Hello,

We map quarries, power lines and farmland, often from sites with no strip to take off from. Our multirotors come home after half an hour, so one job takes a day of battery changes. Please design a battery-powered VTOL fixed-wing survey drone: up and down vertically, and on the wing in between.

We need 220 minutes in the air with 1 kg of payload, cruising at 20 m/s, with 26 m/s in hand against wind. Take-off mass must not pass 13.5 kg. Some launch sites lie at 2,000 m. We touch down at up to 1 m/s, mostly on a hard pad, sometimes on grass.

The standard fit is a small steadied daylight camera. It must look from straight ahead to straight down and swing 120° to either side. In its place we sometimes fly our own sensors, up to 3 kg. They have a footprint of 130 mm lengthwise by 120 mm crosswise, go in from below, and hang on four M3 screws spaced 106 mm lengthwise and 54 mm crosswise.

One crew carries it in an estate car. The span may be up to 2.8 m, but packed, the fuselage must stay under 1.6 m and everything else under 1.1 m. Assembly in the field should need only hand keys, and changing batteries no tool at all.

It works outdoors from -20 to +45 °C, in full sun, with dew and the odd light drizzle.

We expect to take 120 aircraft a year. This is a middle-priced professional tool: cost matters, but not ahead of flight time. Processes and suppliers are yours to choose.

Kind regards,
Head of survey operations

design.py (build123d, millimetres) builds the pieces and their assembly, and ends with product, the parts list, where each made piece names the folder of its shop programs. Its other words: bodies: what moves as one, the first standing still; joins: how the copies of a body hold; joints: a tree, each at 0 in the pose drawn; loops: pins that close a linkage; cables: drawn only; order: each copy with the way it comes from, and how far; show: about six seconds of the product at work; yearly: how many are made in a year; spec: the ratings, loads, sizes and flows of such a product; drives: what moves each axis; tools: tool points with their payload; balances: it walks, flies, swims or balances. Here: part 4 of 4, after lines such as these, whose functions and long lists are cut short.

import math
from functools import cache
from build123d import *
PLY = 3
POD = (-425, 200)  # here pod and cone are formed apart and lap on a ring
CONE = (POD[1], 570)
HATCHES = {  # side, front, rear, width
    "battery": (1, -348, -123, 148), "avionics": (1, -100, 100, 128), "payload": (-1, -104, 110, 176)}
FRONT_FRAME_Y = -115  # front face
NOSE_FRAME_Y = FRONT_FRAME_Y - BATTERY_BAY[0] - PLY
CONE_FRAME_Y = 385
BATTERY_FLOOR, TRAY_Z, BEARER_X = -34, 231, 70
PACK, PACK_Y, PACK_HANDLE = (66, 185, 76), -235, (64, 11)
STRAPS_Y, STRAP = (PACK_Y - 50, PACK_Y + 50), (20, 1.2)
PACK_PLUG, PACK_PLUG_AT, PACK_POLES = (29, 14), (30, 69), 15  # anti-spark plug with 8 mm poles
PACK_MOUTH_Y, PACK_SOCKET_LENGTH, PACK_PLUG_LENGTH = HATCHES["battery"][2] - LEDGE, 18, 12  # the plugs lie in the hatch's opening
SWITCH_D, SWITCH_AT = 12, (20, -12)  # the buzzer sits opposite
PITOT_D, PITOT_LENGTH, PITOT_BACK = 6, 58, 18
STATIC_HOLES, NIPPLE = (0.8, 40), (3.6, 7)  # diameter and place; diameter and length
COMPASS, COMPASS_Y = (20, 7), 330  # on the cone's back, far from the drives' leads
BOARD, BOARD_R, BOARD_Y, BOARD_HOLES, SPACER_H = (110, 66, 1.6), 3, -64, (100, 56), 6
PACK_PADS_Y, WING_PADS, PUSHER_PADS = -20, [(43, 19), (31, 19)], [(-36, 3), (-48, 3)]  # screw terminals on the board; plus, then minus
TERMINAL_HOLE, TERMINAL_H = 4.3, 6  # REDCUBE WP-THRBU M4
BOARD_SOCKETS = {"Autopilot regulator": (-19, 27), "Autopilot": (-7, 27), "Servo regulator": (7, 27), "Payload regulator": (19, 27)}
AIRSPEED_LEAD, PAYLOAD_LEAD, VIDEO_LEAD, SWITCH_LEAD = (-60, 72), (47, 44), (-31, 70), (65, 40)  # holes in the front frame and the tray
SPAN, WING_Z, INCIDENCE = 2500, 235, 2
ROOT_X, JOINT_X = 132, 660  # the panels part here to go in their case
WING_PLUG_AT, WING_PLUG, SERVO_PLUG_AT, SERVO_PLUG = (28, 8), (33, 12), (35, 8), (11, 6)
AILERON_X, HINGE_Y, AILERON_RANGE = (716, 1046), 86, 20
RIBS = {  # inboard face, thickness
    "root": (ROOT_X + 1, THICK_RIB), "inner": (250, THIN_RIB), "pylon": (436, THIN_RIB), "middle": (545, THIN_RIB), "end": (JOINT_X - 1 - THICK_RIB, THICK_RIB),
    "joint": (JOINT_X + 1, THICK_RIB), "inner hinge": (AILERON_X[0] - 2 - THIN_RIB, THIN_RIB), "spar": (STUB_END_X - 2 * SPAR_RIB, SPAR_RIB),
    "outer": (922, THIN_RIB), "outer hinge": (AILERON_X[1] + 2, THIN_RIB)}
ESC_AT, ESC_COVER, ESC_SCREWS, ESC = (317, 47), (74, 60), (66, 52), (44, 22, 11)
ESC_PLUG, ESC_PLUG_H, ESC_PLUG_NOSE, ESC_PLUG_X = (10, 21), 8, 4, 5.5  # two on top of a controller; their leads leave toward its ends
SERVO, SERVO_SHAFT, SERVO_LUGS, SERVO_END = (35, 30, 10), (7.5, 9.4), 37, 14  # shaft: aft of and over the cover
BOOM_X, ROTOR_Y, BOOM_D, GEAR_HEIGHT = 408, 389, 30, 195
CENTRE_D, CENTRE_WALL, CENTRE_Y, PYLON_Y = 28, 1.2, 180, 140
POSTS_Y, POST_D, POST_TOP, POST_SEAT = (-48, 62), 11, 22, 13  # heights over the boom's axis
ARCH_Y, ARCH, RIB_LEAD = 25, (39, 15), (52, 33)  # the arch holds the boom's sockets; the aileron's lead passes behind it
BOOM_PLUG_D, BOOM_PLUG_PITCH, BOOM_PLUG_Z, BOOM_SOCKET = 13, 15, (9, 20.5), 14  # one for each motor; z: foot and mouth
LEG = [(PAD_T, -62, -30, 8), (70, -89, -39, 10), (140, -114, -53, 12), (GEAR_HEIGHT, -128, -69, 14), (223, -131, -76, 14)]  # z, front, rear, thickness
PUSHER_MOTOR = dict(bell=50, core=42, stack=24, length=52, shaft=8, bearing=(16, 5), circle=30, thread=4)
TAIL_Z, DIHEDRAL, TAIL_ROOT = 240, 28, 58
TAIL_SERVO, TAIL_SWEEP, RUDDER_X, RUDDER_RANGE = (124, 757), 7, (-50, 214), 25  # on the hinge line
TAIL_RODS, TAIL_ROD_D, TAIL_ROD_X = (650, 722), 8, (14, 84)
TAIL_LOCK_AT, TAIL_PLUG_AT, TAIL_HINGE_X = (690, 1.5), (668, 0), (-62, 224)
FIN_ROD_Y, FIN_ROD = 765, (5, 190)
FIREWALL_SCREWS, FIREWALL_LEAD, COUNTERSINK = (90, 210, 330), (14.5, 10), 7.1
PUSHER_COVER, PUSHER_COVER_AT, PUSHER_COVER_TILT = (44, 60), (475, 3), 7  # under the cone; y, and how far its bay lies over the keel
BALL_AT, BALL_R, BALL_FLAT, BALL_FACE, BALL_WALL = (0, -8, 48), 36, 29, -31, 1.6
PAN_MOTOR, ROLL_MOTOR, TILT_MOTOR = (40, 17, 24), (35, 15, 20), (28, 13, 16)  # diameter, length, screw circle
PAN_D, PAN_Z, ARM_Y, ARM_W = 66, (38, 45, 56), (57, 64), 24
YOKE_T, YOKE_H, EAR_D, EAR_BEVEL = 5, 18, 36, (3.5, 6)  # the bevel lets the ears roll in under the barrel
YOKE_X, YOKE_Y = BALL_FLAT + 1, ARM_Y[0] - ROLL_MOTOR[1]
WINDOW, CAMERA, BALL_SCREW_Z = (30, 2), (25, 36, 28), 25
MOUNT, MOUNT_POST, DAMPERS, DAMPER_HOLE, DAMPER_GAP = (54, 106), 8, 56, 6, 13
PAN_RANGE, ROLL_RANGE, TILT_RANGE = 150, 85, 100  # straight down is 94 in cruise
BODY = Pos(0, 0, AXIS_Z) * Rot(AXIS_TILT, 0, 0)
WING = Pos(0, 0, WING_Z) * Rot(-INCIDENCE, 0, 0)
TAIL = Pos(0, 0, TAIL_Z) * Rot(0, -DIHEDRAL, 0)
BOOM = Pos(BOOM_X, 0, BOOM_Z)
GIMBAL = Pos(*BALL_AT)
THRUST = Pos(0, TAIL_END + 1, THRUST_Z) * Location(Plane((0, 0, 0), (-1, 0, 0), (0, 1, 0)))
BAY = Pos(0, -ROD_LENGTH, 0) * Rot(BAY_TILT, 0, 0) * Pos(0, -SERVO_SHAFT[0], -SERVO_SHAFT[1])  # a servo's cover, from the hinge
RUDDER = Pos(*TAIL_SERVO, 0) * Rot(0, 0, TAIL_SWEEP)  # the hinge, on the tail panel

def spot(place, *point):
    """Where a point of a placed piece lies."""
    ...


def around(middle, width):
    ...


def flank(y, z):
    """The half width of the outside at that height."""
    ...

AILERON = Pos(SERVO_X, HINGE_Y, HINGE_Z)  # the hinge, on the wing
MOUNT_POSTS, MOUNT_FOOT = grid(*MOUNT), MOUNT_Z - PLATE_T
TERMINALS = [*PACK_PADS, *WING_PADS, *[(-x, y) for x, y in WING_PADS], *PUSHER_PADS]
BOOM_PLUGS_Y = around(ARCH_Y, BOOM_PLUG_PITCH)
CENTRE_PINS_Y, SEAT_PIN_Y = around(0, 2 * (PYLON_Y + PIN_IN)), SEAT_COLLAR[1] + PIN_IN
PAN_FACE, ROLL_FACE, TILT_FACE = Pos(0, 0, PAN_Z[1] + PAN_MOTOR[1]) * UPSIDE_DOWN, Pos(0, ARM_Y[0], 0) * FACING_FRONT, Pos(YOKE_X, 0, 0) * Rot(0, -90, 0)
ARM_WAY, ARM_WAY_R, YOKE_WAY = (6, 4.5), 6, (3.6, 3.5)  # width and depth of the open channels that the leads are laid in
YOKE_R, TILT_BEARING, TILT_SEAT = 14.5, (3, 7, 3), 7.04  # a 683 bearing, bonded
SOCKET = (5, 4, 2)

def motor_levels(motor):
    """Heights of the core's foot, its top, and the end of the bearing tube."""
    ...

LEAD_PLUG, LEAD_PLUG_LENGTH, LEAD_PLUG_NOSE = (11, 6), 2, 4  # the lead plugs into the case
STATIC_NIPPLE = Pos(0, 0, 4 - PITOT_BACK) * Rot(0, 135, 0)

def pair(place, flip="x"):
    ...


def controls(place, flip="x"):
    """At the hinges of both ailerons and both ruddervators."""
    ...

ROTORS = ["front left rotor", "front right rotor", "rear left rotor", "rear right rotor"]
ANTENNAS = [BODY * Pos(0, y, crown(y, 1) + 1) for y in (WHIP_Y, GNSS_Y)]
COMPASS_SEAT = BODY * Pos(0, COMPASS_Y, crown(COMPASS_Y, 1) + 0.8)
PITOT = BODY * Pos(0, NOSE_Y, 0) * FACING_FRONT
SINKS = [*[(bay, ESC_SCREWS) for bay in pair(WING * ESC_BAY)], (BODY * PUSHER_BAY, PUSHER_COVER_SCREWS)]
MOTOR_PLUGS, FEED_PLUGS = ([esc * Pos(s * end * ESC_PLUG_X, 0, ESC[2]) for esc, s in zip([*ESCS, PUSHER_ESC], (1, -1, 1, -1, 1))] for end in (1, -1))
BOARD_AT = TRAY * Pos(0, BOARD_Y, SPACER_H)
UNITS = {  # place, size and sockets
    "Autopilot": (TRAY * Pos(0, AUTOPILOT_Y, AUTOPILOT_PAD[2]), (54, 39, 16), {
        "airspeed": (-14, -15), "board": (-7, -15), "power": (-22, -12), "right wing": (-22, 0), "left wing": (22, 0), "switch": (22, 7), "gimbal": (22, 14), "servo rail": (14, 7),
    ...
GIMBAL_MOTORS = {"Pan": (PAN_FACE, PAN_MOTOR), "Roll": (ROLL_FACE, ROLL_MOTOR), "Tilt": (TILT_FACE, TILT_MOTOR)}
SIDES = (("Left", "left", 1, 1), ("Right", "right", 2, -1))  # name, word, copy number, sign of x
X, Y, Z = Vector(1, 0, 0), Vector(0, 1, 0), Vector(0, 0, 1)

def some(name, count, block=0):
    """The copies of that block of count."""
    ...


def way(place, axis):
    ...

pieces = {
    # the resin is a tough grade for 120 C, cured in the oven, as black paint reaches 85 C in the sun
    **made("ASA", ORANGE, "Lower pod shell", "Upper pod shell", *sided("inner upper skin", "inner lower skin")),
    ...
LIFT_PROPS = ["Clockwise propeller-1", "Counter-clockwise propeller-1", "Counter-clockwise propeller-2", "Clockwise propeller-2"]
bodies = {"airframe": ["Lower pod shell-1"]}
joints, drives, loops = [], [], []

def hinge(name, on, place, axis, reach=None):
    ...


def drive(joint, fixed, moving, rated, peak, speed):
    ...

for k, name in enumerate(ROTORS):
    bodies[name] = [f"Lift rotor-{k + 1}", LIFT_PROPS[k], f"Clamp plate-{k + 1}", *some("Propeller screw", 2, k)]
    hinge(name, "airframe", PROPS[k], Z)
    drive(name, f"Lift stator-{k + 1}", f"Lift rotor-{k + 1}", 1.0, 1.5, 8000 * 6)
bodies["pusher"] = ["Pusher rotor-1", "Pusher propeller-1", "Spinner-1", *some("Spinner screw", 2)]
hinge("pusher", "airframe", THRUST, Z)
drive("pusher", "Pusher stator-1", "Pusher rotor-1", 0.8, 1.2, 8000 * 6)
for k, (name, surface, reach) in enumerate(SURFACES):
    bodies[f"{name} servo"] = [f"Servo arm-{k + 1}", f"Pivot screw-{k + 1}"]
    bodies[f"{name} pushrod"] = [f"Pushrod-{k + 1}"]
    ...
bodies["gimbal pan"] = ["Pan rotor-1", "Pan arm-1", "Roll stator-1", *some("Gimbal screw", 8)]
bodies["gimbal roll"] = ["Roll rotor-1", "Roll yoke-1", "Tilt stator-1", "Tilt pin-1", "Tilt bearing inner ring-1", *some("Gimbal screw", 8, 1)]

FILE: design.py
bodies["gimbal tilt"] = ["Tilt rotor-1", "Motor ball half-1", "Bearing ball half-1", "Camera-1", "Camera window-1", "Tilt bearing outer ring-1",
                         *some("Ball screw", 2), *some("Short gimbal screw", 4, 1)]
for name, on, axis, reach, rated in (("Pan", "airframe", Z, PAN_RANGE, 0.1), ("Roll", "gimbal pan", Y, ROLL_RANGE, 0.07), ("Tilt", "gimbal roll", X, TILT_RANGE, 0.04)):
    hinge(f"gimbal {name.lower()}", on, Pos((GIMBAL * GIMBAL_MOTORS[name][0]).position), axis, reach)
    drive(f"gimbal {name.lower()}", f"{name} stator-1", f"{name} rotor-1", rated, 2 * rated, 90)

# ---------------------------------------------------------------- what is bonded
# Sleeves, lock pins, plugs and sockets are bonded while their joint is assembled, so that they line up.
# The speed controllers are bonded to their covers with heat-conducting epoxy.
joins = []


def bond(one, *others):
    joins.extend([one, other, "glue"] for other in others)


POD_SHELLS, CONE_SHELLS = ["Lower pod shell-1", "Upper pod shell-1"], ["Lower cone shell-1", "Upper cone shell-1"]
for copy in ("Nose cone-1", "Nose frame-1", "Front frame-1", "Rear frame-1", "Joint ring-1", POD_SHELLS[1]):
    bond(copy, *[shell for shell in POD_SHELLS if shell != copy])
for copy in ("Joint ring-1", "Cone frame-1", "Tail hub-1"):
    bond(copy, *CONE_SHELLS)
bond(*CONE_SHELLS)
bond("Lower cone shell-1", "Pusher frame-1")
bond("Pusher cover-1", "Pusher controller-1")
bond("Tail hub-1", "Tail ring-1")
bond("Upper pod shell-1", "Battery rim-1", "Avionics rim-1")
bond("Lower pod shell-1", "Payload rim-1", "Safety switch-1", "Buzzer-1")
for k, name in enumerate(HATCHES):
    bond(f"{name.capitalize()} rim-1", *some("Hatch nut", 4, k), *[f"{name.capitalize()} gasket-1"] * (HATCHES[name][0] > 0))
bond("Battery tray-1", "Nose frame-1", "Front frame-1", *some("Battery stop", 2), *some("Battery keel", 2))
bond("Avionics tray-1", *some("Board nut", 4), *some("Payload nut", 4))
bond("Front frame-1", *some("Battery socket", 2))
bond("Avionics tray-1", "Autopilot pad-1", "Autopilot regulator-1", "Servo regulator-1", "Payload regulator-1", "Video radio-1", "GNSS receiver-1", "Control receiver-1")
bond("Autopilot pad-1", "Autopilot-1")
bond("Nose frame-1", "Airspeed sensor-1")
bond("Nose cone-1", "Pitot tube-1")
bond("Antenna socket-1", "Avionics hatch-1")
bond("Upper cone shell-1", "Antenna socket-2", "Compass-1")
bond("Fin-1", "Tail hub-1", "Fin rod-1", "Foot pad-3")
bond("Fin rod-1", "Tail hub-1")
bond("Firewall-1", "Cable bush-1")
bond("Lower damper plate-1", "Cable bush-3")
bond("Upper damper plate-1", "Gimbal controller-1", "Cable bush-2")
bond("Motor ball half-1", "Camera-1", "Camera window-1")
bond("Bearing ball half-1", "Tilt bearing outer ring-1")
bond("Tilt pin-1", "Roll yoke-1")
joins += [[f"Leg nut-{k}", f"Boom bush-{k}", "glue"] for k in (1, 2, 3, 4)]
joins += [[f"Battery stop-{k}", f"Battery pad-{k}", "glue"] for k in (1, 2)]
joins += [[cap, "Tail hub-1", "snap"] for cap in some("Hub cap", 2)]
joins += [[damper, f"{plate} damper plate-1", "snap"] for damper in some("Damper", 4) for plate in ("Upper", "Lower")]
joins += [[strap, held, "tie"] for strap in some("Battery strap", 2) for held in (*some("Battery", 2), "Battery tray-1")]  # closed by hook and loop
INNER_RIBS, OUTER_RIBS = ["Root rib", "Inner rib", "Pylon rib", "Middle rib", "End rib"], ["Joint rib", "Inner hinge rib", "Spar rib", "Outer rib", "Outer hinge rib"]
for side, _, n, _ in SIDES:
    inner, outer = ([f"{side} {panel} {face} skin-1" for face in ("lower", "upper")] for panel in ("inner", "outer"))
    bond(f"Wing bearer-{n}", "Front frame-1", "Rear frame-1", "Avionics tray-1", "Main centre sleeve-1", "Rear centre sleeve-1")
    bond(f"{side} root fairing-1", "Main centre sleeve-1", "Rear centre sleeve-1", f"Wing socket-{n}", f"Lock block-{n}")
    # Skins and ribs make one ASA box. It is fast to the carbon at its inboard rib only, and its other ribs slide on the spars as it grows and shrinks.
    for ribs, skins in ((INNER_RIBS, inner), (OUTER_RIBS, outer)):
        for name in ribs:
            bond(f"{name}-{n}", *skins)
    for name in ("Root rib", "Boom rib"):
        bond(f"{name}-{n}", f"Main spar-{n}", f"Rear spar-{n}")
    bond(f"Joint rib-{n}", f"Outer spar-{n}", f"Stub spar-{n}")
    bond(f"Main spar-{n}", f"Joiner stop-{n}")
    for seam, shells in (("pod", POD_SHELLS), ("cone", CONE_SHELLS), ("inner", inner), ("outer", outer)):
        bond(f"{side} {seam} tape-1", *shells)
    bond(f"Rear spar-{n}", f"Spar plug-{n}")
    bond(f"Boom rib-{n}", f"Boom socket-{n}", f"Boom socket-{n + 2}", f"Rib bush-{n}")
    bond(f"Boom centre-{n}", f"Boom plug-{n}", f"Boom plug-{n + 2}", *some("Leg nut", 2, n - 1))
    bond(*inner)
    bond(*outer)
    bond(f"Root rib-{n}", f"Lock pin-{n}", f"Wing plug-{n}")
    bond(f"End rib-{n}", f"Lock block-{n + 2}", f"Servo socket-{n}")
    bond(f"Joint rib-{n}", f"Lock pin-{n + 2}", f"Servo plug-{n}")
    bond(f"Aileron web-{n}", *outer, f"Spar rib-{n}", f"Outer rib-{n}", f"Inner hinge rib-{n}", f"Outer hinge rib-{n}")
    bond(f"Aileron hinge rod-{n}", f"Inner hinge rib-{n}")
    bond(f"{side} wing tip-1", *outer)
    bond(f"Controller frame-{n}", inner[0])
    bond(f"Servo frame-{n}", outer[0])
    bond(f"Controller cover-{n}", f"Lift controller-{n}", f"Lift controller-{n + 2}")
    bond(f"{side} aileron-1", f"Control horn-{n}")
    bond(f"{side} ruddervator-1", f"Control horn-{n + 2}")
    bond(f"{side} tail panel-1", f"Tail rod-{n}", f"Tail rod-{n + 2}", f"Tail spar-{n}", f"Tail hinge rod-{n}", f"Lock pin-{n + 4}", f"Servo plug-{n + 2}")  # spar and hinge rod at the root only
    bond("Tail hub-1", f"Lock block-{n + 4}", f"Servo socket-{n + 2}")
    bond(f"Boom centre-{n}", *some("Boom post", 2, n - 1), *some("Boom saddle", 2, n - 1), *some("Leg saddle", 2, n - 1), f"{side} pylon-1")
    for k, end in enumerate(("Front", "Rear")):
        pins = some("Boom pin", 4, n - 1)[k::2]
        for held, pin in zip((f"Boom centre-{n}", f"Motor seat-{n + 2 * k}"), pins):
            bond(held, f"{end} boom tube-{n}", pin)
    bond(f"{side} leg-1", f"Leg core-{n}", f"Foot pad-{n}")
# These plugs are pushed in by hand and held by their sprung contacts
joins += [[f"Battery plug-{n}", f"Battery socket-{n}", "press"] for n in (1, 2)]
joins += [[f"{plug} plug-{k + 1}", controller, "press"] for plug in ("Feed", "Motor") for k, controller in enumerate([*some("Lift controller", 4), "Pusher controller-1"])]
joins += [[f"Servo lead plug-{n}", f"Servo-{n}", "press"] for n in (1, 2, 3, 4)]


# ---------------------------------------------------------------- order of assembly
def put(names, side=None, travel=30, **more):
    step = {"put": [names] if isinstance(names, str) else names, **more}
    return {**step, "from": list(side), "travel": travel} if side is not None else step


def group(name, steps, side, travel):
    return [{"group": name, "steps": steps}, put(f"@{name}", side, travel)]


def servo_steps(k):
    """The servo, plugged on its lead's loop, then its cover and its linkage, from below."""
    bay, out = controls(BAY)[k], Vector(way(controls(Location())[k], X)) * (1 - 2 * (k % 2))
    down = way(bay, -Z)
    plugged = [put([f"Servo-{k + 1}", f"Servo arm-{k + 1}"]), put(f"Servo lead plug-{k + 1}", -out, 10)]
    return [*group(f"servo {k + 1}", plugged, down, 40), put(some("Servo screw", 2, k), down), put(f"Servo cover-{k + 1}", down),
            put(some("Servo cover screw", 4, k), down), put(f"Pushrod-{k + 1}", down, 20), put([f"Pivot screw-{k + 1}", f"Pivot screw-{k + 5}"], out, 10)]


UP, AFT, WING_UP, WING_AFT = (Vector(way(frame, axis)) for frame in (BODY, WING) for axis in (Z, Y))


def controller_steps(k, cover, controllers, plugs):
    """The controllers are plugged while their cover hangs on its leads under the bay."""
    up = Vector(way(SINKS[k][0], Z))
    plugged = [put(cover), put(controllers, up, 20), put([f"{plug} plug-{n}" for plug in ("Motor", "Feed") for n in plugs], up, 15)]
    return [*group(f"controller bay {k + 1}", plugged, -up, 30), put(some("Controller cover screw", 4, k), -up)]


def inner_panel(side, n, out):
    return [put(f"Main spar-{n}"), put(f"Joiner stop-{n}", out, 170), put(f"Boom rib-{n}", out, 270), put(f"Rear spar-{n}", -out, 30), put(f"Spar plug-{n}", out, 15), put(f"Inner rib-{n}", -out, 130), put(f"Root rib-{n}", -out, 20),
            put(f"Rib bush-{n}", out, 15), put(f"Pylon rib-{n}", out, 240), put(f"Middle rib-{n}", out, 140), put(f"End rib-{n}", out, 20), put(f"Lock block-{n + 2}", -out, 20), put(f"Servo socket-{n}", out, 20),
            put([f"Lock pin-{n}", f"Wing plug-{n}"], -out, 20), put([f"Boom socket-{n}", f"Boom socket-{n + 2}"], -Z, 25),
            put(f"{side} inner lower skin-1", -WING_UP, 40), put([f"Controller frame-{n}", f"{side} inner tape-1"], WING_UP, 40), put(f"{side} inner upper skin-1", WING_UP, 40),
            *controller_steps(n - 1, f"Controller cover-{n}", [f"Lift controller-{n}", f"Lift controller-{n + 2}"], (n, n + 2))]


def outer_panel(side, n, out):
    return [put(f"Outer spar-{n}"), put(f"Spar rib-{n}", -out, 150), put(f"Inner hinge rib-{n}", -out, 60), put(f"Joint rib-{n}", -out, 20), put(f"Stub spar-{n}", -out, 150),
            put(f"Outer rib-{n}", out, 150), put(f"Outer hinge rib-{n}", out, 20), put(f"Aileron web-{n}", WING_AFT, 90), put([f"Lock pin-{n + 2}", f"Servo plug-{n}"], -out, 20),
            *group(f"{side.lower()} aileron", [put(f"{side} aileron-1"), put(f"Control horn-{n}", -WING_UP, 20)], WING_AFT, 80), put(f"Aileron hinge rod-{n}", out, 350),
            put(f"{side} outer lower skin-1", -WING_UP, 40), put([f"Servo frame-{n}", f"{side} wing tip-1", f"{side} outer tape-1"], WING_UP, 40), put(f"{side} outer upper skin-1", WING_UP, 40),
            *servo_steps(n - 1)]


def tail_panel(side, n, sign):
    root, hinge_line = pair(TAIL)[n - 1], controls(Location())[n + 1]
    inward = Vector(way(root, -X)) * sign
    return [put(f"{side} tail panel-1"), *group(f"{side.lower()} ruddervator", [put(f"{side} ruddervator-1"), put(f"Control horn-{n + 2}", way(root, -Z), 20)], way(hinge_line, Y), 80),
            put([f"Tail hinge rod-{n}", f"Tail spar-{n}"], Vector(way(hinge_line, -X)) * sign, 300),
            put([f"Tail rod-{n}", f"Tail rod-{n + 2}", f"Lock pin-{n + 4}", f"Servo plug-{n + 2}"], inward, 40), *servo_steps(n + 1)]


def boom(side, n, out):
    steps = [put(f"Boom centre-{n}")]
    for k in (2 * n, 2 * n - 1):
        steps += group(f"leg nut {k}", [put(f"Leg nut-{k}"), put(f"Boom bush-{k}", -Y, 15)], -Y, 110)
    steps += [put(f"{side} pylon-1", Y, 330), put([*some("Boom saddle", 2, n - 1), f"Boom plug-{n}", f"Boom plug-{n + 2}"], Z, 50), put(some("Boom post", 2, n - 1), -Z, 50)]
    for k, end, toward in ((n, "Front", -Y), (n + 2, "Rear", Y)):
        steps += [put(f"{end} boom tube-{n}", toward, 50), put(f"Motor seat-{k}", toward, 40), put(some("Boom pin", 4, n - 1)[k > 2::2], out, 35),
                  put([f"Lift stator-{k}", f"Lift rotor-{k}", *some("Lift bearing", 2, k - 1)], Z, 40), put(some("Motor screw", 4, k - 1), -Z),
                  put(f"{end} pod-{n}", -Z, 50), put(f"Pod disc-{k}", -Z, 10), put(f"Pod screw-{k}", -Z, 20)]
    down_the_leg = Vector(0, (sum(LEG[0][1:3]) - sum(LEG[-2][1:3])) / 2, LEG[0][0] - LEG[-2][0]).normalized()
    leg = [put(f"Leg core-{n}"), put(f"{side} leg-1", down_the_leg, 240), put(f"Foot pad-{n}", -Z, 10)]
    return steps + [put(some("Leg saddle", 2, n - 1), -out, 20)] + group(f"{side.lower()} leg", leg, -out, 30) + [put(some("Leg screw", 2, n - 1), -out, 20)]


def rim(name):
    side, k = HATCHES[name][0], list(HATCHES).index(name)
    return group(f"{name} rim", [put(f"{name.capitalize()} rim-1"), put(some("Hatch nut", 4, k), UP * -side, 10)], UP * -side, 120)


cage = [
    put("Avionics tray-1"), put("Wing bearer-1", X, 10), put("Wing bearer-2", -X, 10), put("Front frame-1", -AFT, 10), put("Rear frame-1", AFT, 10),
    put("Battery tray-1", -AFT, 10), put(some("Battery keel", 2), -UP, 10), put("Nose frame-1", -AFT, 10), put(some("Battery stop", 2), UP, 10), put(some("Battery pad", 2), UP, 25),
    put(some("Battery socket", 2), -AFT, 25), put(some("Payload nut", 4), Z, 10),
    put(some("Board nut", 4), -Z, 10), put(some("Board spacer", 4), Z, 10), put("Distribution board-1", Z, 40), put(some("Board screw", 4), Z),
    put(["Autopilot pad-1", "Autopilot regulator-1", "Servo regulator-1", "Payload regulator-1", "Video radio-1", "GNSS receiver-1", "Control receiver-1"], Z, 40),
    put("Autopilot-1", Z, 40), put("Airspeed sensor-1", AFT, 20), put("Left pod tape-1", X, 20), put("Right pod tape-1", -X, 20)]
cone = [put("Lower cone shell-1"), put(["Cone frame-1", "Pusher frame-1"], UP, 100), put(["Left cone tape-1", "Right cone tape-1"], UP, 30)]
hub = [put("Tail hub-1"), put("Tail ring-1", Y, 20), put("Fin rod-1", -Z, 50), put("Fin-1", -Z, 200), put("Foot pad-3", -Z, 10),
       *[put([f"Lock block-{n + 4}", f"Servo socket-{n + 2}"], Vector(way(pair(TAIL)[n - 1], X)) * sign, 25) for _, _, n, sign in SIDES]]
ball = [put("Motor ball half-1"), put(["Tilt stator-1", "Tilt rotor-1"], X, 20), put(some("Short gimbal screw", 4, 1), -X), put(["Camera-1", "Camera window-1"], -X, 40),
        put("Bearing ball half-1", -X, 40), put(some("Ball screw", 2), -X, 40), put(["Tilt bearing outer ring-1", "Tilt bearing inner ring-1"], -X, 10)]
mount = [put("Lower damper plate-1"), put(["Pan stator-1", "Pan rotor-1"], -Z, 20), put([*some("Short gimbal screw", 4), "Cable bush-3"], Z, 10), put(some("Damper", 4), Z, 20),
         put("Upper damper plate-1", Z, 10), put(["Gimbal controller-1", "Cable bush-2"], Z, 20)]
payload = [  # built on the bench, and changed as a whole with its hatch
    *mount, put("Payload hatch-1", -Z, 40), put(some("Mount screw", 4), Z, 20),
    put("Pan arm-1", -Z, 30), put(some("Gimbal screw", 4), -Z, 20), put(["Roll stator-1", "Roll rotor-1"], -Y, 20), put(some("Gimbal screw", 4, 1), Y, 20),
    put("Roll yoke-1", -Y, 80), put(some("Gimbal screw", 4, 2), -Y, 20), *group("camera ball", ball, -Y, 90), put(some("Gimbal screw", 4, 3), X, 20), put("Tilt pin-1", -X, 20)]
order = [
    put("Lower pod shell-1"), *rim("payload"), *group("cage", cage, UP, 120), put("Safety switch-1", X, 25), put("Buzzer-1", -X, 25),
    *group("nose", [put("Nose cone-1"), put("Pitot tube-1", AFT, 90)], UP, 60), put("Joint ring-1", UP, 100), *group("lower cone", cone, -UP, 140), *group("tail hub", hub, UP, 60),
    put("Upper cone shell-1", UP, 100), *group("upper shell", [put("Upper pod shell-1"), *rim("battery"), *rim("avionics")], UP, 120),
    put(["Main centre sleeve-1", "Rear centre sleeve-1"], X, 260), put(["Antenna socket-2", "Compass-1"], UP, 15), put("GNSS antenna-1", UP, 15),
    put(["Battery gasket-1", "Avionics gasket-1"], UP, 20), put("Hub cap-1", X, 15), put("Hub cap-2", -X, 15)]
for side, _, n, sign in SIDES:
    order += [put(f"{side} root fairing-1", X * sign, 80), put([f"Wing socket-{n}", f"Lock block-{n}"], X * sign, 25)]
order += [put(["Main joiner-1", "Rear joiner-1"], X, 650)]
for side, word, n, sign in SIDES:
    out = X * sign
    order += [*group(f"{word} inner panel", inner_panel(side, n, out), out, 400), put(f"Lock screw-{n}", WING_UP),
              *group(f"{word} outer panel", outer_panel(side, n, out), out, 180), put(f"Lock screw-{n + 2}", -WING_UP),
              *group(f"{word} tail panel", tail_panel(side, n, sign), Vector(way(pair(TAIL)[n - 1], X)) * sign, 60), put(f"Lock screw-{n + 4}", way(pair(TAIL)[n - 1], -Z)),
              *group(f"{word} boom", boom(side, n, out), -Z, 60), put(some("Boom screw", 2, n - 1), -Z, 50)]
order += [
    *group("pusher drive", [put("Firewall-1"), put("Cable bush-1", Y, 10), put(["Pusher stator-1", "Pusher rotor-1", *some("Pusher bearing", 2)], Y, 20), put(some("Pusher screw", 4), -Y, 20)], Y, 20),
    *[put(f"Firewall screw-{k + 1}", way(THRUST * Rot(0, 0, angle), X), 15) for k, angle in enumerate(FIREWALL_SCREWS)],
    *controller_steps(2, "Pusher cover-1", ["Pusher controller-1"], [5]),
    *group("payload", payload, -UP, 70), put(some("Payload hatch screw", 4), -UP, 20),
    put(some("Battery", 2), UP, 140), put(some("Battery strap", 2), in_place="threaded"), {"put": some("Battery plug", 2), "path": [list(AFT * -20), list(UP * 60)]},
    put("Battery hatch-1", UP, 60), *group("avionics hatch", [put("Avionics hatch-1"), put("Antenna socket-1", UP, 15), put("Whip antenna-1", UP, 15)], UP, 40),
    put(some("Sealing washer", 8), UP, 10), put([*some("Thumb screw", 4), *some("Avionics hatch screw", 4)], UP, 20),
    put(LIFT_PROPS, Z, 20), put(some("Clamp plate", 4), Z, 10), put(some("Propeller screw", 8), Z, 20), put("Pusher propeller-1", Y, 30), put("Spinner-1", Y, 20), put(some("Spinner screw", 2), Y, 45)]

# ---------------------------------------------------------------- cables
BEND = 3.3  # least radius, in diameters
# a loom is the diameter of one core, and the colour of each
PACK_WIRES, WING_WIRES, BRANCH_WIRES = ([(d, colour) for colour in ("red", "black")] for d in (4.5, 4, 3.4))  # 10, 12 and 14 AWG in silicone: plus, minus
FEED_PAIR, PHASE_LOOM = (3.4, "red", "black"), (3.4, "blue", "blue", "blue")
PHASE_WIRE, PHASE_PITCH = (3.4, "blue"), 3.5
POWER_PAIR, SIGNAL_PAIR = (1.3, "red", "black"), (0.9, "white", "black")
SERVO_LOOM, SIGNAL_LOOM, DATA_LOOM = (1.1, "brown", "red", "orange"), (0.8, "red", "black", "white"), (0.8, "red", "black", "white", "yellow")
WING_LOOM = (1, "brown", "red", "orange", "white", "grey")
COAX, GIMBAL_CABLE, HOSE = (1.8, "brown"), (1.5, "black"), (4, "white")
cables = []


def lay(loom, *corners, carriers=None, radii=None):
    """Bends a loom round these corners. carriers: the body that holds each, if not the airframe; radii: where a channel bends it more gently."""
    (d, *colours), corners = loom, [Vector(corner) for corner in corners]
    carriers, radii = carriers or ["airframe"] * len(corners), radii or [0] * len(corners)
    spread = d / 2 / math.sin(math.pi / len(colours)) if len(colours) > 1 else 0
    ways = [(b - a).normalized() for a, b in zip(corners, corners[1:])]
    points = [(carriers[0], corners[0], ways[0])]
    for body, radius, corner, before, after in zip(carriers[1:], radii[1:], corners[1:], ways, ways[1:]):
        half = math.radians(before.get_angle(after)) / 2
        back = max(max(radius, BEND * (d + spread)) * math.tan(half), d + spread)
        middle = [(body, corner + (after - before).normalized() * back * math.tan(half / 2), (before + after).normalized())] if half > 0.4 else []
        points += [(body, corner - before * back, before), *middle, (body, corner + after * back, after)]
    points.append((carriers[-1], corners[-1], ways[-1]))
    for k, colour in enumerate(colours):
        aside, last, through = Plane((0, 0, 0), z_dir=ways[0]).x_dir.rotate(Axis((0, 0, 0), ways[0]), 360 * k / len(colours)), ways[0], []
        for body, at, heading in points:
            aside, last = aside - (last + heading) * aside.dot(heading) / (1 + last.dot(heading)), heading
            through.append([body, [round(v, 2) for v in at + aside * spread], [round(v, 4) for v in heading]])
        cables.append({"d": d, "finish": f"{colour} rubber", "through": through})


def on(place, *points):
    return [spot(place, *point) for point in points]


def mirrored(sign, *corners):
    return [Vector(sign * x, y, z) for x, y, z in corners]


def port(name, socket, z=None):
    """The floor of a unit's socket, and the corner over it at the height z."""
    place, size, sockets = UNITS[name]
    at = spot(place, *sockets[socket], size[2] - SOCKET[2])
    return [at, Vector(at.X, at.Y, z)] if z else [at]


def pad(at, z):
    """The same on the board, or on one of its terminals."""
    at = spot(BOARD_AT, *at, BOARD[2] + TERMINAL_H * (at in TERMINALS))
    return [at, Vector(at.X, at.Y, z)]


def servo_entry(hinge_line):
    return on(hinge_line * BAY, *[(SERVO_END - SERVO[0] - LEAD_PLUG_LENGTH - back, 0, SERVO_SHAFT[1]) for back in (12, 0)])


def plug_exit(plug, end, y=0, reach=12):
    """Where a lead leaves the side of a controller's plug, and the corner out from it."""
    return on(plug, *[(end * (ESC_PLUG[0] / 2 + out), y, ESC_PLUG_H / 2) for out in (0, reach)])


def lay_pack_leads(sign):
    """From a pack to its plug, and from the socket to the board; each plus lies on the left."""
    z, start = PACK_PLUG_AT[1], STRAPS_Y[1] + STRAP[0] / 2 + 5
    for wire, x in zip(PACK_WIRES[::-1], around(sign * PACK_PLUG_AT[0], PACK_POLES)):
        rear = spot(BODY, x, PACK_MOUTH_Y + PACK_SOCKET_LENGTH, z)
        lay(wire, *on(BODY, (x, start, BATTERY_FLOOR + PACK[2]), (x, start, z), (x, PACK_MOUTH_Y - PACK_PLUG_LENGTH, z)))
        lug = pad((x, PACK_PADS_Y), 0)[0] + Z * wire[0] / 2
        lay(wire, rear, rear + AFT * 6, lug - Y * 7, lug)


def lay_wing_leads(sign, word):
    """From the board and the autopilot to the wing's socket; from its plug to both controllers, and on to the aileron's servo.

    A bow in each feed lets the controllers' cover down, and a loop the servo."""
    (y, z), socket, plug = WING_PLUG_AT, ROOT_X - 12, ROOT_X + 12.2
    for wire, at, s in zip(WING_WIRES, WING_PADS, (-1, 1)):
        start, top = pad(at, 260)
        lay(wire, *mirrored(sign, start, top, top + Y * 46, *on(WING, (at[0] + 8, y + 3 * s, z + 1), (socket - 18, y + 3 * s, z), (socket - 8, y + 6 * s, z), (socket, y + 6 * s, z))))
    lay(WING_LOOM, *port("Autopilot", f"{word} wing", 261), *mirrored(sign, *on(WING, (40, y, 27), (62, y, z + 5), (socket - 18, y, z + 4.5), (socket, y, z + 3))))
    for k, feed in enumerate(FEED_PLUGS[:4:2]):
        for loom, aside in ((FEED_PAIR, 0), (SIGNAL_PAIR, 5)):
            row, end = y - 8 + 13 * k + aside, y + 4 + 16 * k + aside
            bow = on(WING, (plug, row, z), (plug + 10, row, z), (plug + 50, row + 46, z + 1), (plug + 92, end, z + 2), (plug + 120, end, z + 2))
            lay(loom, *mirrored(sign, *bow, *plug_exit(feed, -1, aside - 3)[::-1]))
    lay(SERVO_LOOM, *mirrored(sign, *on(WING, (plug, y - 14, z), (RIBS["inner"][0] - 14, y - 10, z + 5), (RIBS["inner"][0] + 12, y - 10, z + 5), (ESC_AT[0] - 25, y, z + 12), (BOOM_X - 32, RIB_LEAD[0], z + 11)),
                              *on(BOOM, (-13, *RIB_LEAD), (40, *RIB_LEAD)), *on(WING, (RIBS["middle"][0] - 20, *SERVO_PLUG_AT), (JOINT_X - 10, *SERVO_PLUG_AT))))
    (y, z), x = SERVO_PLUG_AT, JOINT_X + 10.2
    lay(SERVO_LOOM, *mirrored(sign, *on(WING, (x, y, z), (x + 8, y, z), (x + 8, y + 30, z), (x + 28, y + 30, z), (x + 28, y - 2.5, z)), *servo_entry(WING * AILERON)))


def lay_phase_leads(sign):
    """From each controller in a bow to its boom's socket; from the boom's plug past the post, over the cross pins, and out through the motor's seat.

    The bullet joints that part them from the motor's own leads in the pod are left out"""
    for plug, row, toward, post in zip(MOTOR_PLUGS[:4:2], BOOM_PLUGS_Y, (-1, 1), POSTS_Y):
        start, corner = plug_exit(plug, 1, reach=9)
        lay(PHASE_LOOM, *mirrored(sign, start, corner, corner + Vector(22, 26, -3), *on(BOOM, (-19, row, 31), (-BOOM_SOCKET / 2, row, 31))))
        for k, (x, z) in zip((-1, 0, 1), ((-7.8, -2.5), (7.5, -6.5), (7.8, -2.5))):
            aside, seat = PHASE_PITCH * k, ROTOR_Y - SEAT_PIN_Y
            lay(PHASE_WIRE, *mirrored(sign, *on(BOOM, (aside, row, BOOM_PLUG_Z[0]), (aside, row, z), (x, post - 8 * toward, z), (x, post + 9 * toward, z), (aside, post + 30 * toward, -1 - 2 * (k == 0)),
                                                *[(aside, toward * y, z) for y, z in ((PYLON_Y - 15, -1), (PYLON_Y + 6, 4), (seat + 4, 4), (seat + 18, -1), (ROTOR_Y - 15.5 - abs(k), -1))])))


def lay_tail_leads(sign, word):
    """Down the cone and under the panels' rods to the socket in the hub; from the plug in a loop to the servo."""
    lay(SERVO_LOOM, *port("Autopilot", f"{word} tail", 262), *mirrored(
        sign, (7, 130, 262), *on(BODY, (7, POD[1], 40), (6, CONE[1], 6), (4, TAIL_RODS[0] + 6, -3)), *on(TAIL, (8, *TAIL_PLUG_AT), (TAIL_ROOT - 10, *TAIL_PLUG_AT))))
    (y, z), x = TAIL_PLUG_AT, TAIL_ROOT + 10.2
    lay(SERVO_LOOM, *mirrored(sign, *on(TAIL, (x, y, z), (x + 28, y, z + 2), (x + 28, y + 15, z + 3), (x + 6, y + 15, z + 1), (x + 6, y + 30, z)), *servo_entry(TAIL * RUDDER)))


def lay_pusher_leads():
    """The feed runs as a close pair along the belly, away from the compass. It and the phase leads swing aside, so that the cover can be let down."""
    y, top, join = PUSHER_COVER_AT[0], 270, (sum(x for x, _ in PUSHER_PADS) / 2, 10)
    for wire, at, s in zip(BRANCH_WIRES, PUSHER_PADS, (1, -1)):
        beside = BRANCH_WIRES[0][0] / 2 * s
        lay(wire, *pad(at, top), (join[0] + beside, join[1], top), (join[0] + beside, 70, top), (-30 + beside, 135, 258),
            *on(BODY, (beside - 20, POD[1] + 10, -30), (beside - 20, COMPASS_Y, -50), (beside - 14, CONE_FRAME_Y, -34), (beside - 34, y - 66, -6), (beside - 3, y - 48, -24)),
            *plug_exit(FEED_PLUGS[4], -1, 3 - beside, 16)[::-1])
    lay(SIGNAL_PAIR, *port("Autopilot", "pusher", 262), (-14, 135, 256), *on(BODY, (-12, POD[1] + 10, -30), (-12, COMPASS_Y, -50), (-6, CONE_FRAME_Y, -34), (-24, y - 66, -6), (5, y - 48, -24)),
        *plug_exit(FEED_PLUGS[4], -1, -5, 16)[::-1])
    lay(PHASE_LOOM, *plug_exit(MOTOR_PLUGS[4], 1, reach=14), *on(BODY, (-26, y + 52, 8), (-4, CONE[1] + 4, -16), (-11, TAIL_RODS[0], -12), (-11, FIN_ROD_Y, -10)),
        *on(THRUST, (FIREWALL_LEAD[0], 0, -30), (FIREWALL_LEAD[0], 0, motor_levels(PUSHER_MOTOR)[0] - 2)))


def lay_gimbal_leads():
    """The motors' and the camera's leads lie in the open channels, held by dabs of silicone, and twist in the hollow shafts."""
    fixed, pan, roll, tilt = "airframe", "gimbal pan", "gimbal roll", "gimbal tilt"
    arm, back, yoke, ear = PAN_Z[1] - 2.5, ARM_Y[1] - 2.5, YOKE_Y - YOKE_T + 1.6, YOKE_X + 2.4
    gap, aside = MOUNT_FOOT - DAMPER_GAP / 2, 1.6 - PAN_MOTOR[0] / 2
    lay(GIMBAL_CABLE, *port("Gimbal controller", "pan", 154), *on(GIMBAL, (0, -2.6, 106), (0, -2.6, gap), (0, aside, gap), (0, aside, PAN_FACE.position.Z)))
    for name, x, z in (("roll", -1.6, 0), ("tilt", 0, 0.8), ("camera", 1.6, -0.8)):
        run = [(fixed, (x, 0, 106), 0), (pan, (x, 0, arm), 0), (pan, (x, back, arm), ARM_WAY_R + 2)]
        yoke_run = [(pan, (x, back, z), 0), (roll, (x, yoke, z), 0), (roll, (ear, yoke, z), YOKE_R)]
        run += {"roll": [(pan, (x, back, 4), 0), (pan, (-5, ARM_Y[0], 0.5), 0)], "tilt": [*yoke_run, (roll, (ear, 9, z), 0), (roll, (YOKE_X, 5.2, z), 0)],
                "camera": [*yoke_run, (roll, (ear, 0, z), 0), (tilt, (CAMERA[0] / 2, 0, z), 0)]}[name]
        carriers, corners, radii = zip(*run)
        lay(GIMBAL_CABLE, *port("Gimbal controller", name, 154), *on(GIMBAL, *corners), carriers=[fixed, fixed, *carriers], radii=[0, 0, *radii])


def lay_avionics_leads():
    def through_tray(dx, dy, top, bottom):
        return [(PAYLOAD_LEAD[0] + dx, PAYLOAD_LEAD[1] + dy, z) for z in (top, bottom)]

    for name, z in (("Autopilot regulator", 266), ("Servo regulator", 270), ("Payload regulator", 265)):
        lay(POWER_PAIR, *pad(BOARD_SOCKETS[name], z), *[(-30, -10, z)] * (name == "Autopilot regulator"), *port(name, "in", z)[::-1])
    lay(SIGNAL_LOOM, *pad(BOARD_SOCKETS["Autopilot"], 259), *port("Autopilot", "board", 259)[::-1])
    for loom, name, socket, target, z in ((POWER_PAIR, "Autopilot regulator", "out", "power", 264), (POWER_PAIR, "Servo regulator", "out", "servo rail", 264),
                                          (DATA_LOOM, "Video radio", "data", "radio", 257), (SIGNAL_LOOM, "Control receiver", "data", "receiver", 257),
                                          (DATA_LOOM, "GNSS receiver", "data", "GNSS", 257)):
        lay(loom, *port(name, socket, z), *port("Autopilot", target, z)[::-1])
    lay(POWER_PAIR, *port("Payload regulator", "radio", 252), (30, 62, 252), *port("Video radio", "power", 252)[::-1])
    lay(DATA_LOOM, *port("Autopilot", "compass", 266), (-10, 130, 266), *on(BODY, (-10, POD[1], 54)), *on(COMPASS_SEAT, (0, 0, -22), (0, 0, -9)))
    # these three and the whip's coax have a loop, so that payload and hatch lift clear to be unplugged
    lay(POWER_PAIR, *port("Payload regulator", "out", 250), *through_tray(2, 3, 250, 200), (49, 108, 190), (14, 108, 175), *port("Gimbal controller", "power", 162)[::-1])
    lay(DATA_LOOM, *port("Autopilot", "gimbal", 256), *through_tray(-3, 2, 256, 206), (42, 98, 198), (14, 98, 184), *port("Gimbal controller", "data", 170)[::-1])
    lay(DATA_LOOM, *port("Video radio", "video", 256), *[(*VIDEO_LEAD, z) for z in (256, 204)], (-42, 104, 196), (-14, 104, 180), *port("Gimbal controller", "video", 166)[::-1])
    lay(COAX, *port("Video radio", "antenna", 262), (-40, 40, 264), (-24, -25, 275), (0, -25, 275), *on(ANTENNAS[0], (0, 0, -22), (0, 0, -9)))
    inside = flank(*SWITCH_AT) - 15.2
    beside, y = SWITCH_LEAD  # these two pass beside and behind a customer's sensor
    lay(SIGNAL_LOOM, *port("Autopilot", "switch", 260), *[(beside, y - 1.5, z) for z in (260, 205)], *on(BODY, (75, *SWITCH_AT), (inside, *SWITCH_AT)))
    lay(SIGNAL_PAIR, *port("Autopilot", "buzzer", 256), (45, 41, 256), *[(beside, y + 1.5, z) for z in (256, 221)], (beside, 64, 221), (-beside, 64, 221),
        *on(BODY, (-75, *SWITCH_AT), (-inside, *SWITCH_AT)))
    hole = [(AIRSPEED_LEAD[0], FRONT_FRAME_Y + dy, AIRSPEED_LEAD[1]) for dy in (-12, 14)]
    lay(DATA_LOOM, *port("Airspeed sensor", "data"), *on(BODY, (0, -352, -17), (-60, -342, 0), (-72, -322, 10), (-82, -250, 35), (-82, -160, 62), *hole),
        (-40, -80, 262), (-14, -50, 262), *port("Autopilot", "airspeed", 262)[::-1])
    lay(COAX, *port("GNSS receiver", "antenna", 256), (16, 130, 256), *on(BODY, (12, POD[1], 50)), *on(ANTENNAS[1], (0, 0, -22), (0, 0, -9)))
    sensor = NOSE_FRAME_Y + PLY + 4.5
    total = on(PITOT, *[(0, 0, -PITOT_BACK - NIPPLE[1] - out) for out in (0, 8)])
    static = on(PITOT * STATIC_NIPPLE, *[(0, 0, PITOT_D / 2 + NIPPLE[1] + 1 + out) for out in (0, 8)])
    for start, x in ((total, -5), (static, 5)):
        lay(HOSE, *start, *on(BODY, (x, -398, 10), (x, sensor, 10), (x, sensor, -8.5)))

# Rails
#   44.4 V   two 6S 25 Ah packs in series, through their plugs and the board's shunts: 52 A in hover, 79 A in transition, 6 A in cruise,
#            and 163 A for seconds with every motor at its peak. Each pack's own protection cuts a short circuit.
#            Pulling a pack's plug cuts every drive; the safety switch locks all motor outputs until it is pressed.
#            The ten heavy leads end in ring lugs on the board's M4 terminals; lugs and their screws are left out
#   12 V     payload regulator, 3 A, fused on the board: gimbal controller, its three motors, the camera and the video radio, 1.5 A.
#   7.4 V    servo regulator, 8 A, fused on the board: the autopilot's servo rail, four servos at 1.5 A stall each.
#   5 V      autopilot regulator, 3 A, fused on the board: autopilot, control receiver, positioning, compass, airspeed sensor, buzzer and switch, 1 A.
# Loads, their drivers and their cables; no axis has a brake
#   Lift motors, 34 A peak      60 A lift controllers under the wing; the wing leads feed and command them, the phase leads run through the boom plugs and the booms.
#   Pusher motor, 27 A peak     60 A pusher controller on its cover under the cone; pusher leads.
#   Aileron servos              autopilot outputs; wing leads, through the wing and servo plugs.
#   Ruddervator servos          autopilot outputs; tail leads, through the servo plugs in the hub.
#   Gimbal motors and encoders  gimbal controller; gimbal leads, with the camera's.
#   Camera's video              encoded and recorded in the gimbal controller; Ethernet lead to the video radio, which sends it with the telemetry by the whip.
#   Sensors, radios, switch     autopilot inputs; avionics leads.
for _, word, _, sign in SIDES:
    lay_pack_leads(sign)
    lay_wing_leads(sign, word)
    lay_phase_leads(sign)
    lay_tail_leads(sign, word)
lay_pusher_leads()
lay_gimbal_leads()
lay_avionics_leads()

SPIN = dict(zip(ROTORS, (-1, 1, 1, -1)))  # diagonal rotors turn the same way; the pusher turns clockwise, seen from behind


def flight(turns, pusher, **angles):
    return {**{name: 360 * turns * hand for name, hand in SPIN.items()}, "pusher": -360 * pusher, **{name.replace("_", " "): angle for name, angle in angles.items()}}


product = {
    "name": "VTOL fixed-wing survey drone",
    "yearly": 120,  # ten sets a month
    "pieces": pieces, "bodies": bodies, "joins": joins, "joints": joints, "loops": loops, "drives": drives, "cables": cables, "order": order,
    "balances": True,
    "tools": [{"on": "Avionics tray-1", "at": [0, BALL_AT[1], TRAY_Z - PLY], "payload_kg": 3}],  # the largest payload, in place of the gimbal
    "show": [
        {"move": flight(4, 0, gimbal_tilt=45), "seconds": 1.5, "steady": True},  # hover
        {"move": flight(7, 3, left_ruddervator_servo=RUDDER_RANGE, right_ruddervator_servo=RUDDER_RANGE, gimbal_pan=-120), "seconds": 1.5, "steady": True},  # transition
        {"move": flight(7, 7, left_aileron_servo=AILERON_RANGE, right_aileron_servo=-AILERON_RANGE, left_ruddervator_servo=-RUDDER_RANGE, right_ruddervator_servo=RUDDER_RANGE,
                        gimbal_pan=120, gimbal_roll=45, gimbal_tilt=TILT_RANGE), "seconds": 1.8, "steady": True},  # a turn on the wing, with the camera held on its mark
        {"move": flight(10, 8, left_aileron_servo=0, right_aileron_servo=0, left_ruddervator_servo=0, right_ruddervator_servo=0, gimbal_pan=0, gimbal_roll=0, gimbal_tilt=0),
         "seconds": 1.5, "steady": True}],  # landing
    "spec": {
        "size": [SPAN, None, None],
        "grams": 11000,  # 13.5 kg at take-off less the 3 kg largest payload, plus 0.5 kg for this gimbal
        "volts": 44.4, "watts": 280, "run_hours": 220 / 60, "use": "outdoor", "celsius": [-20, 45], "rpm": 6000},
}
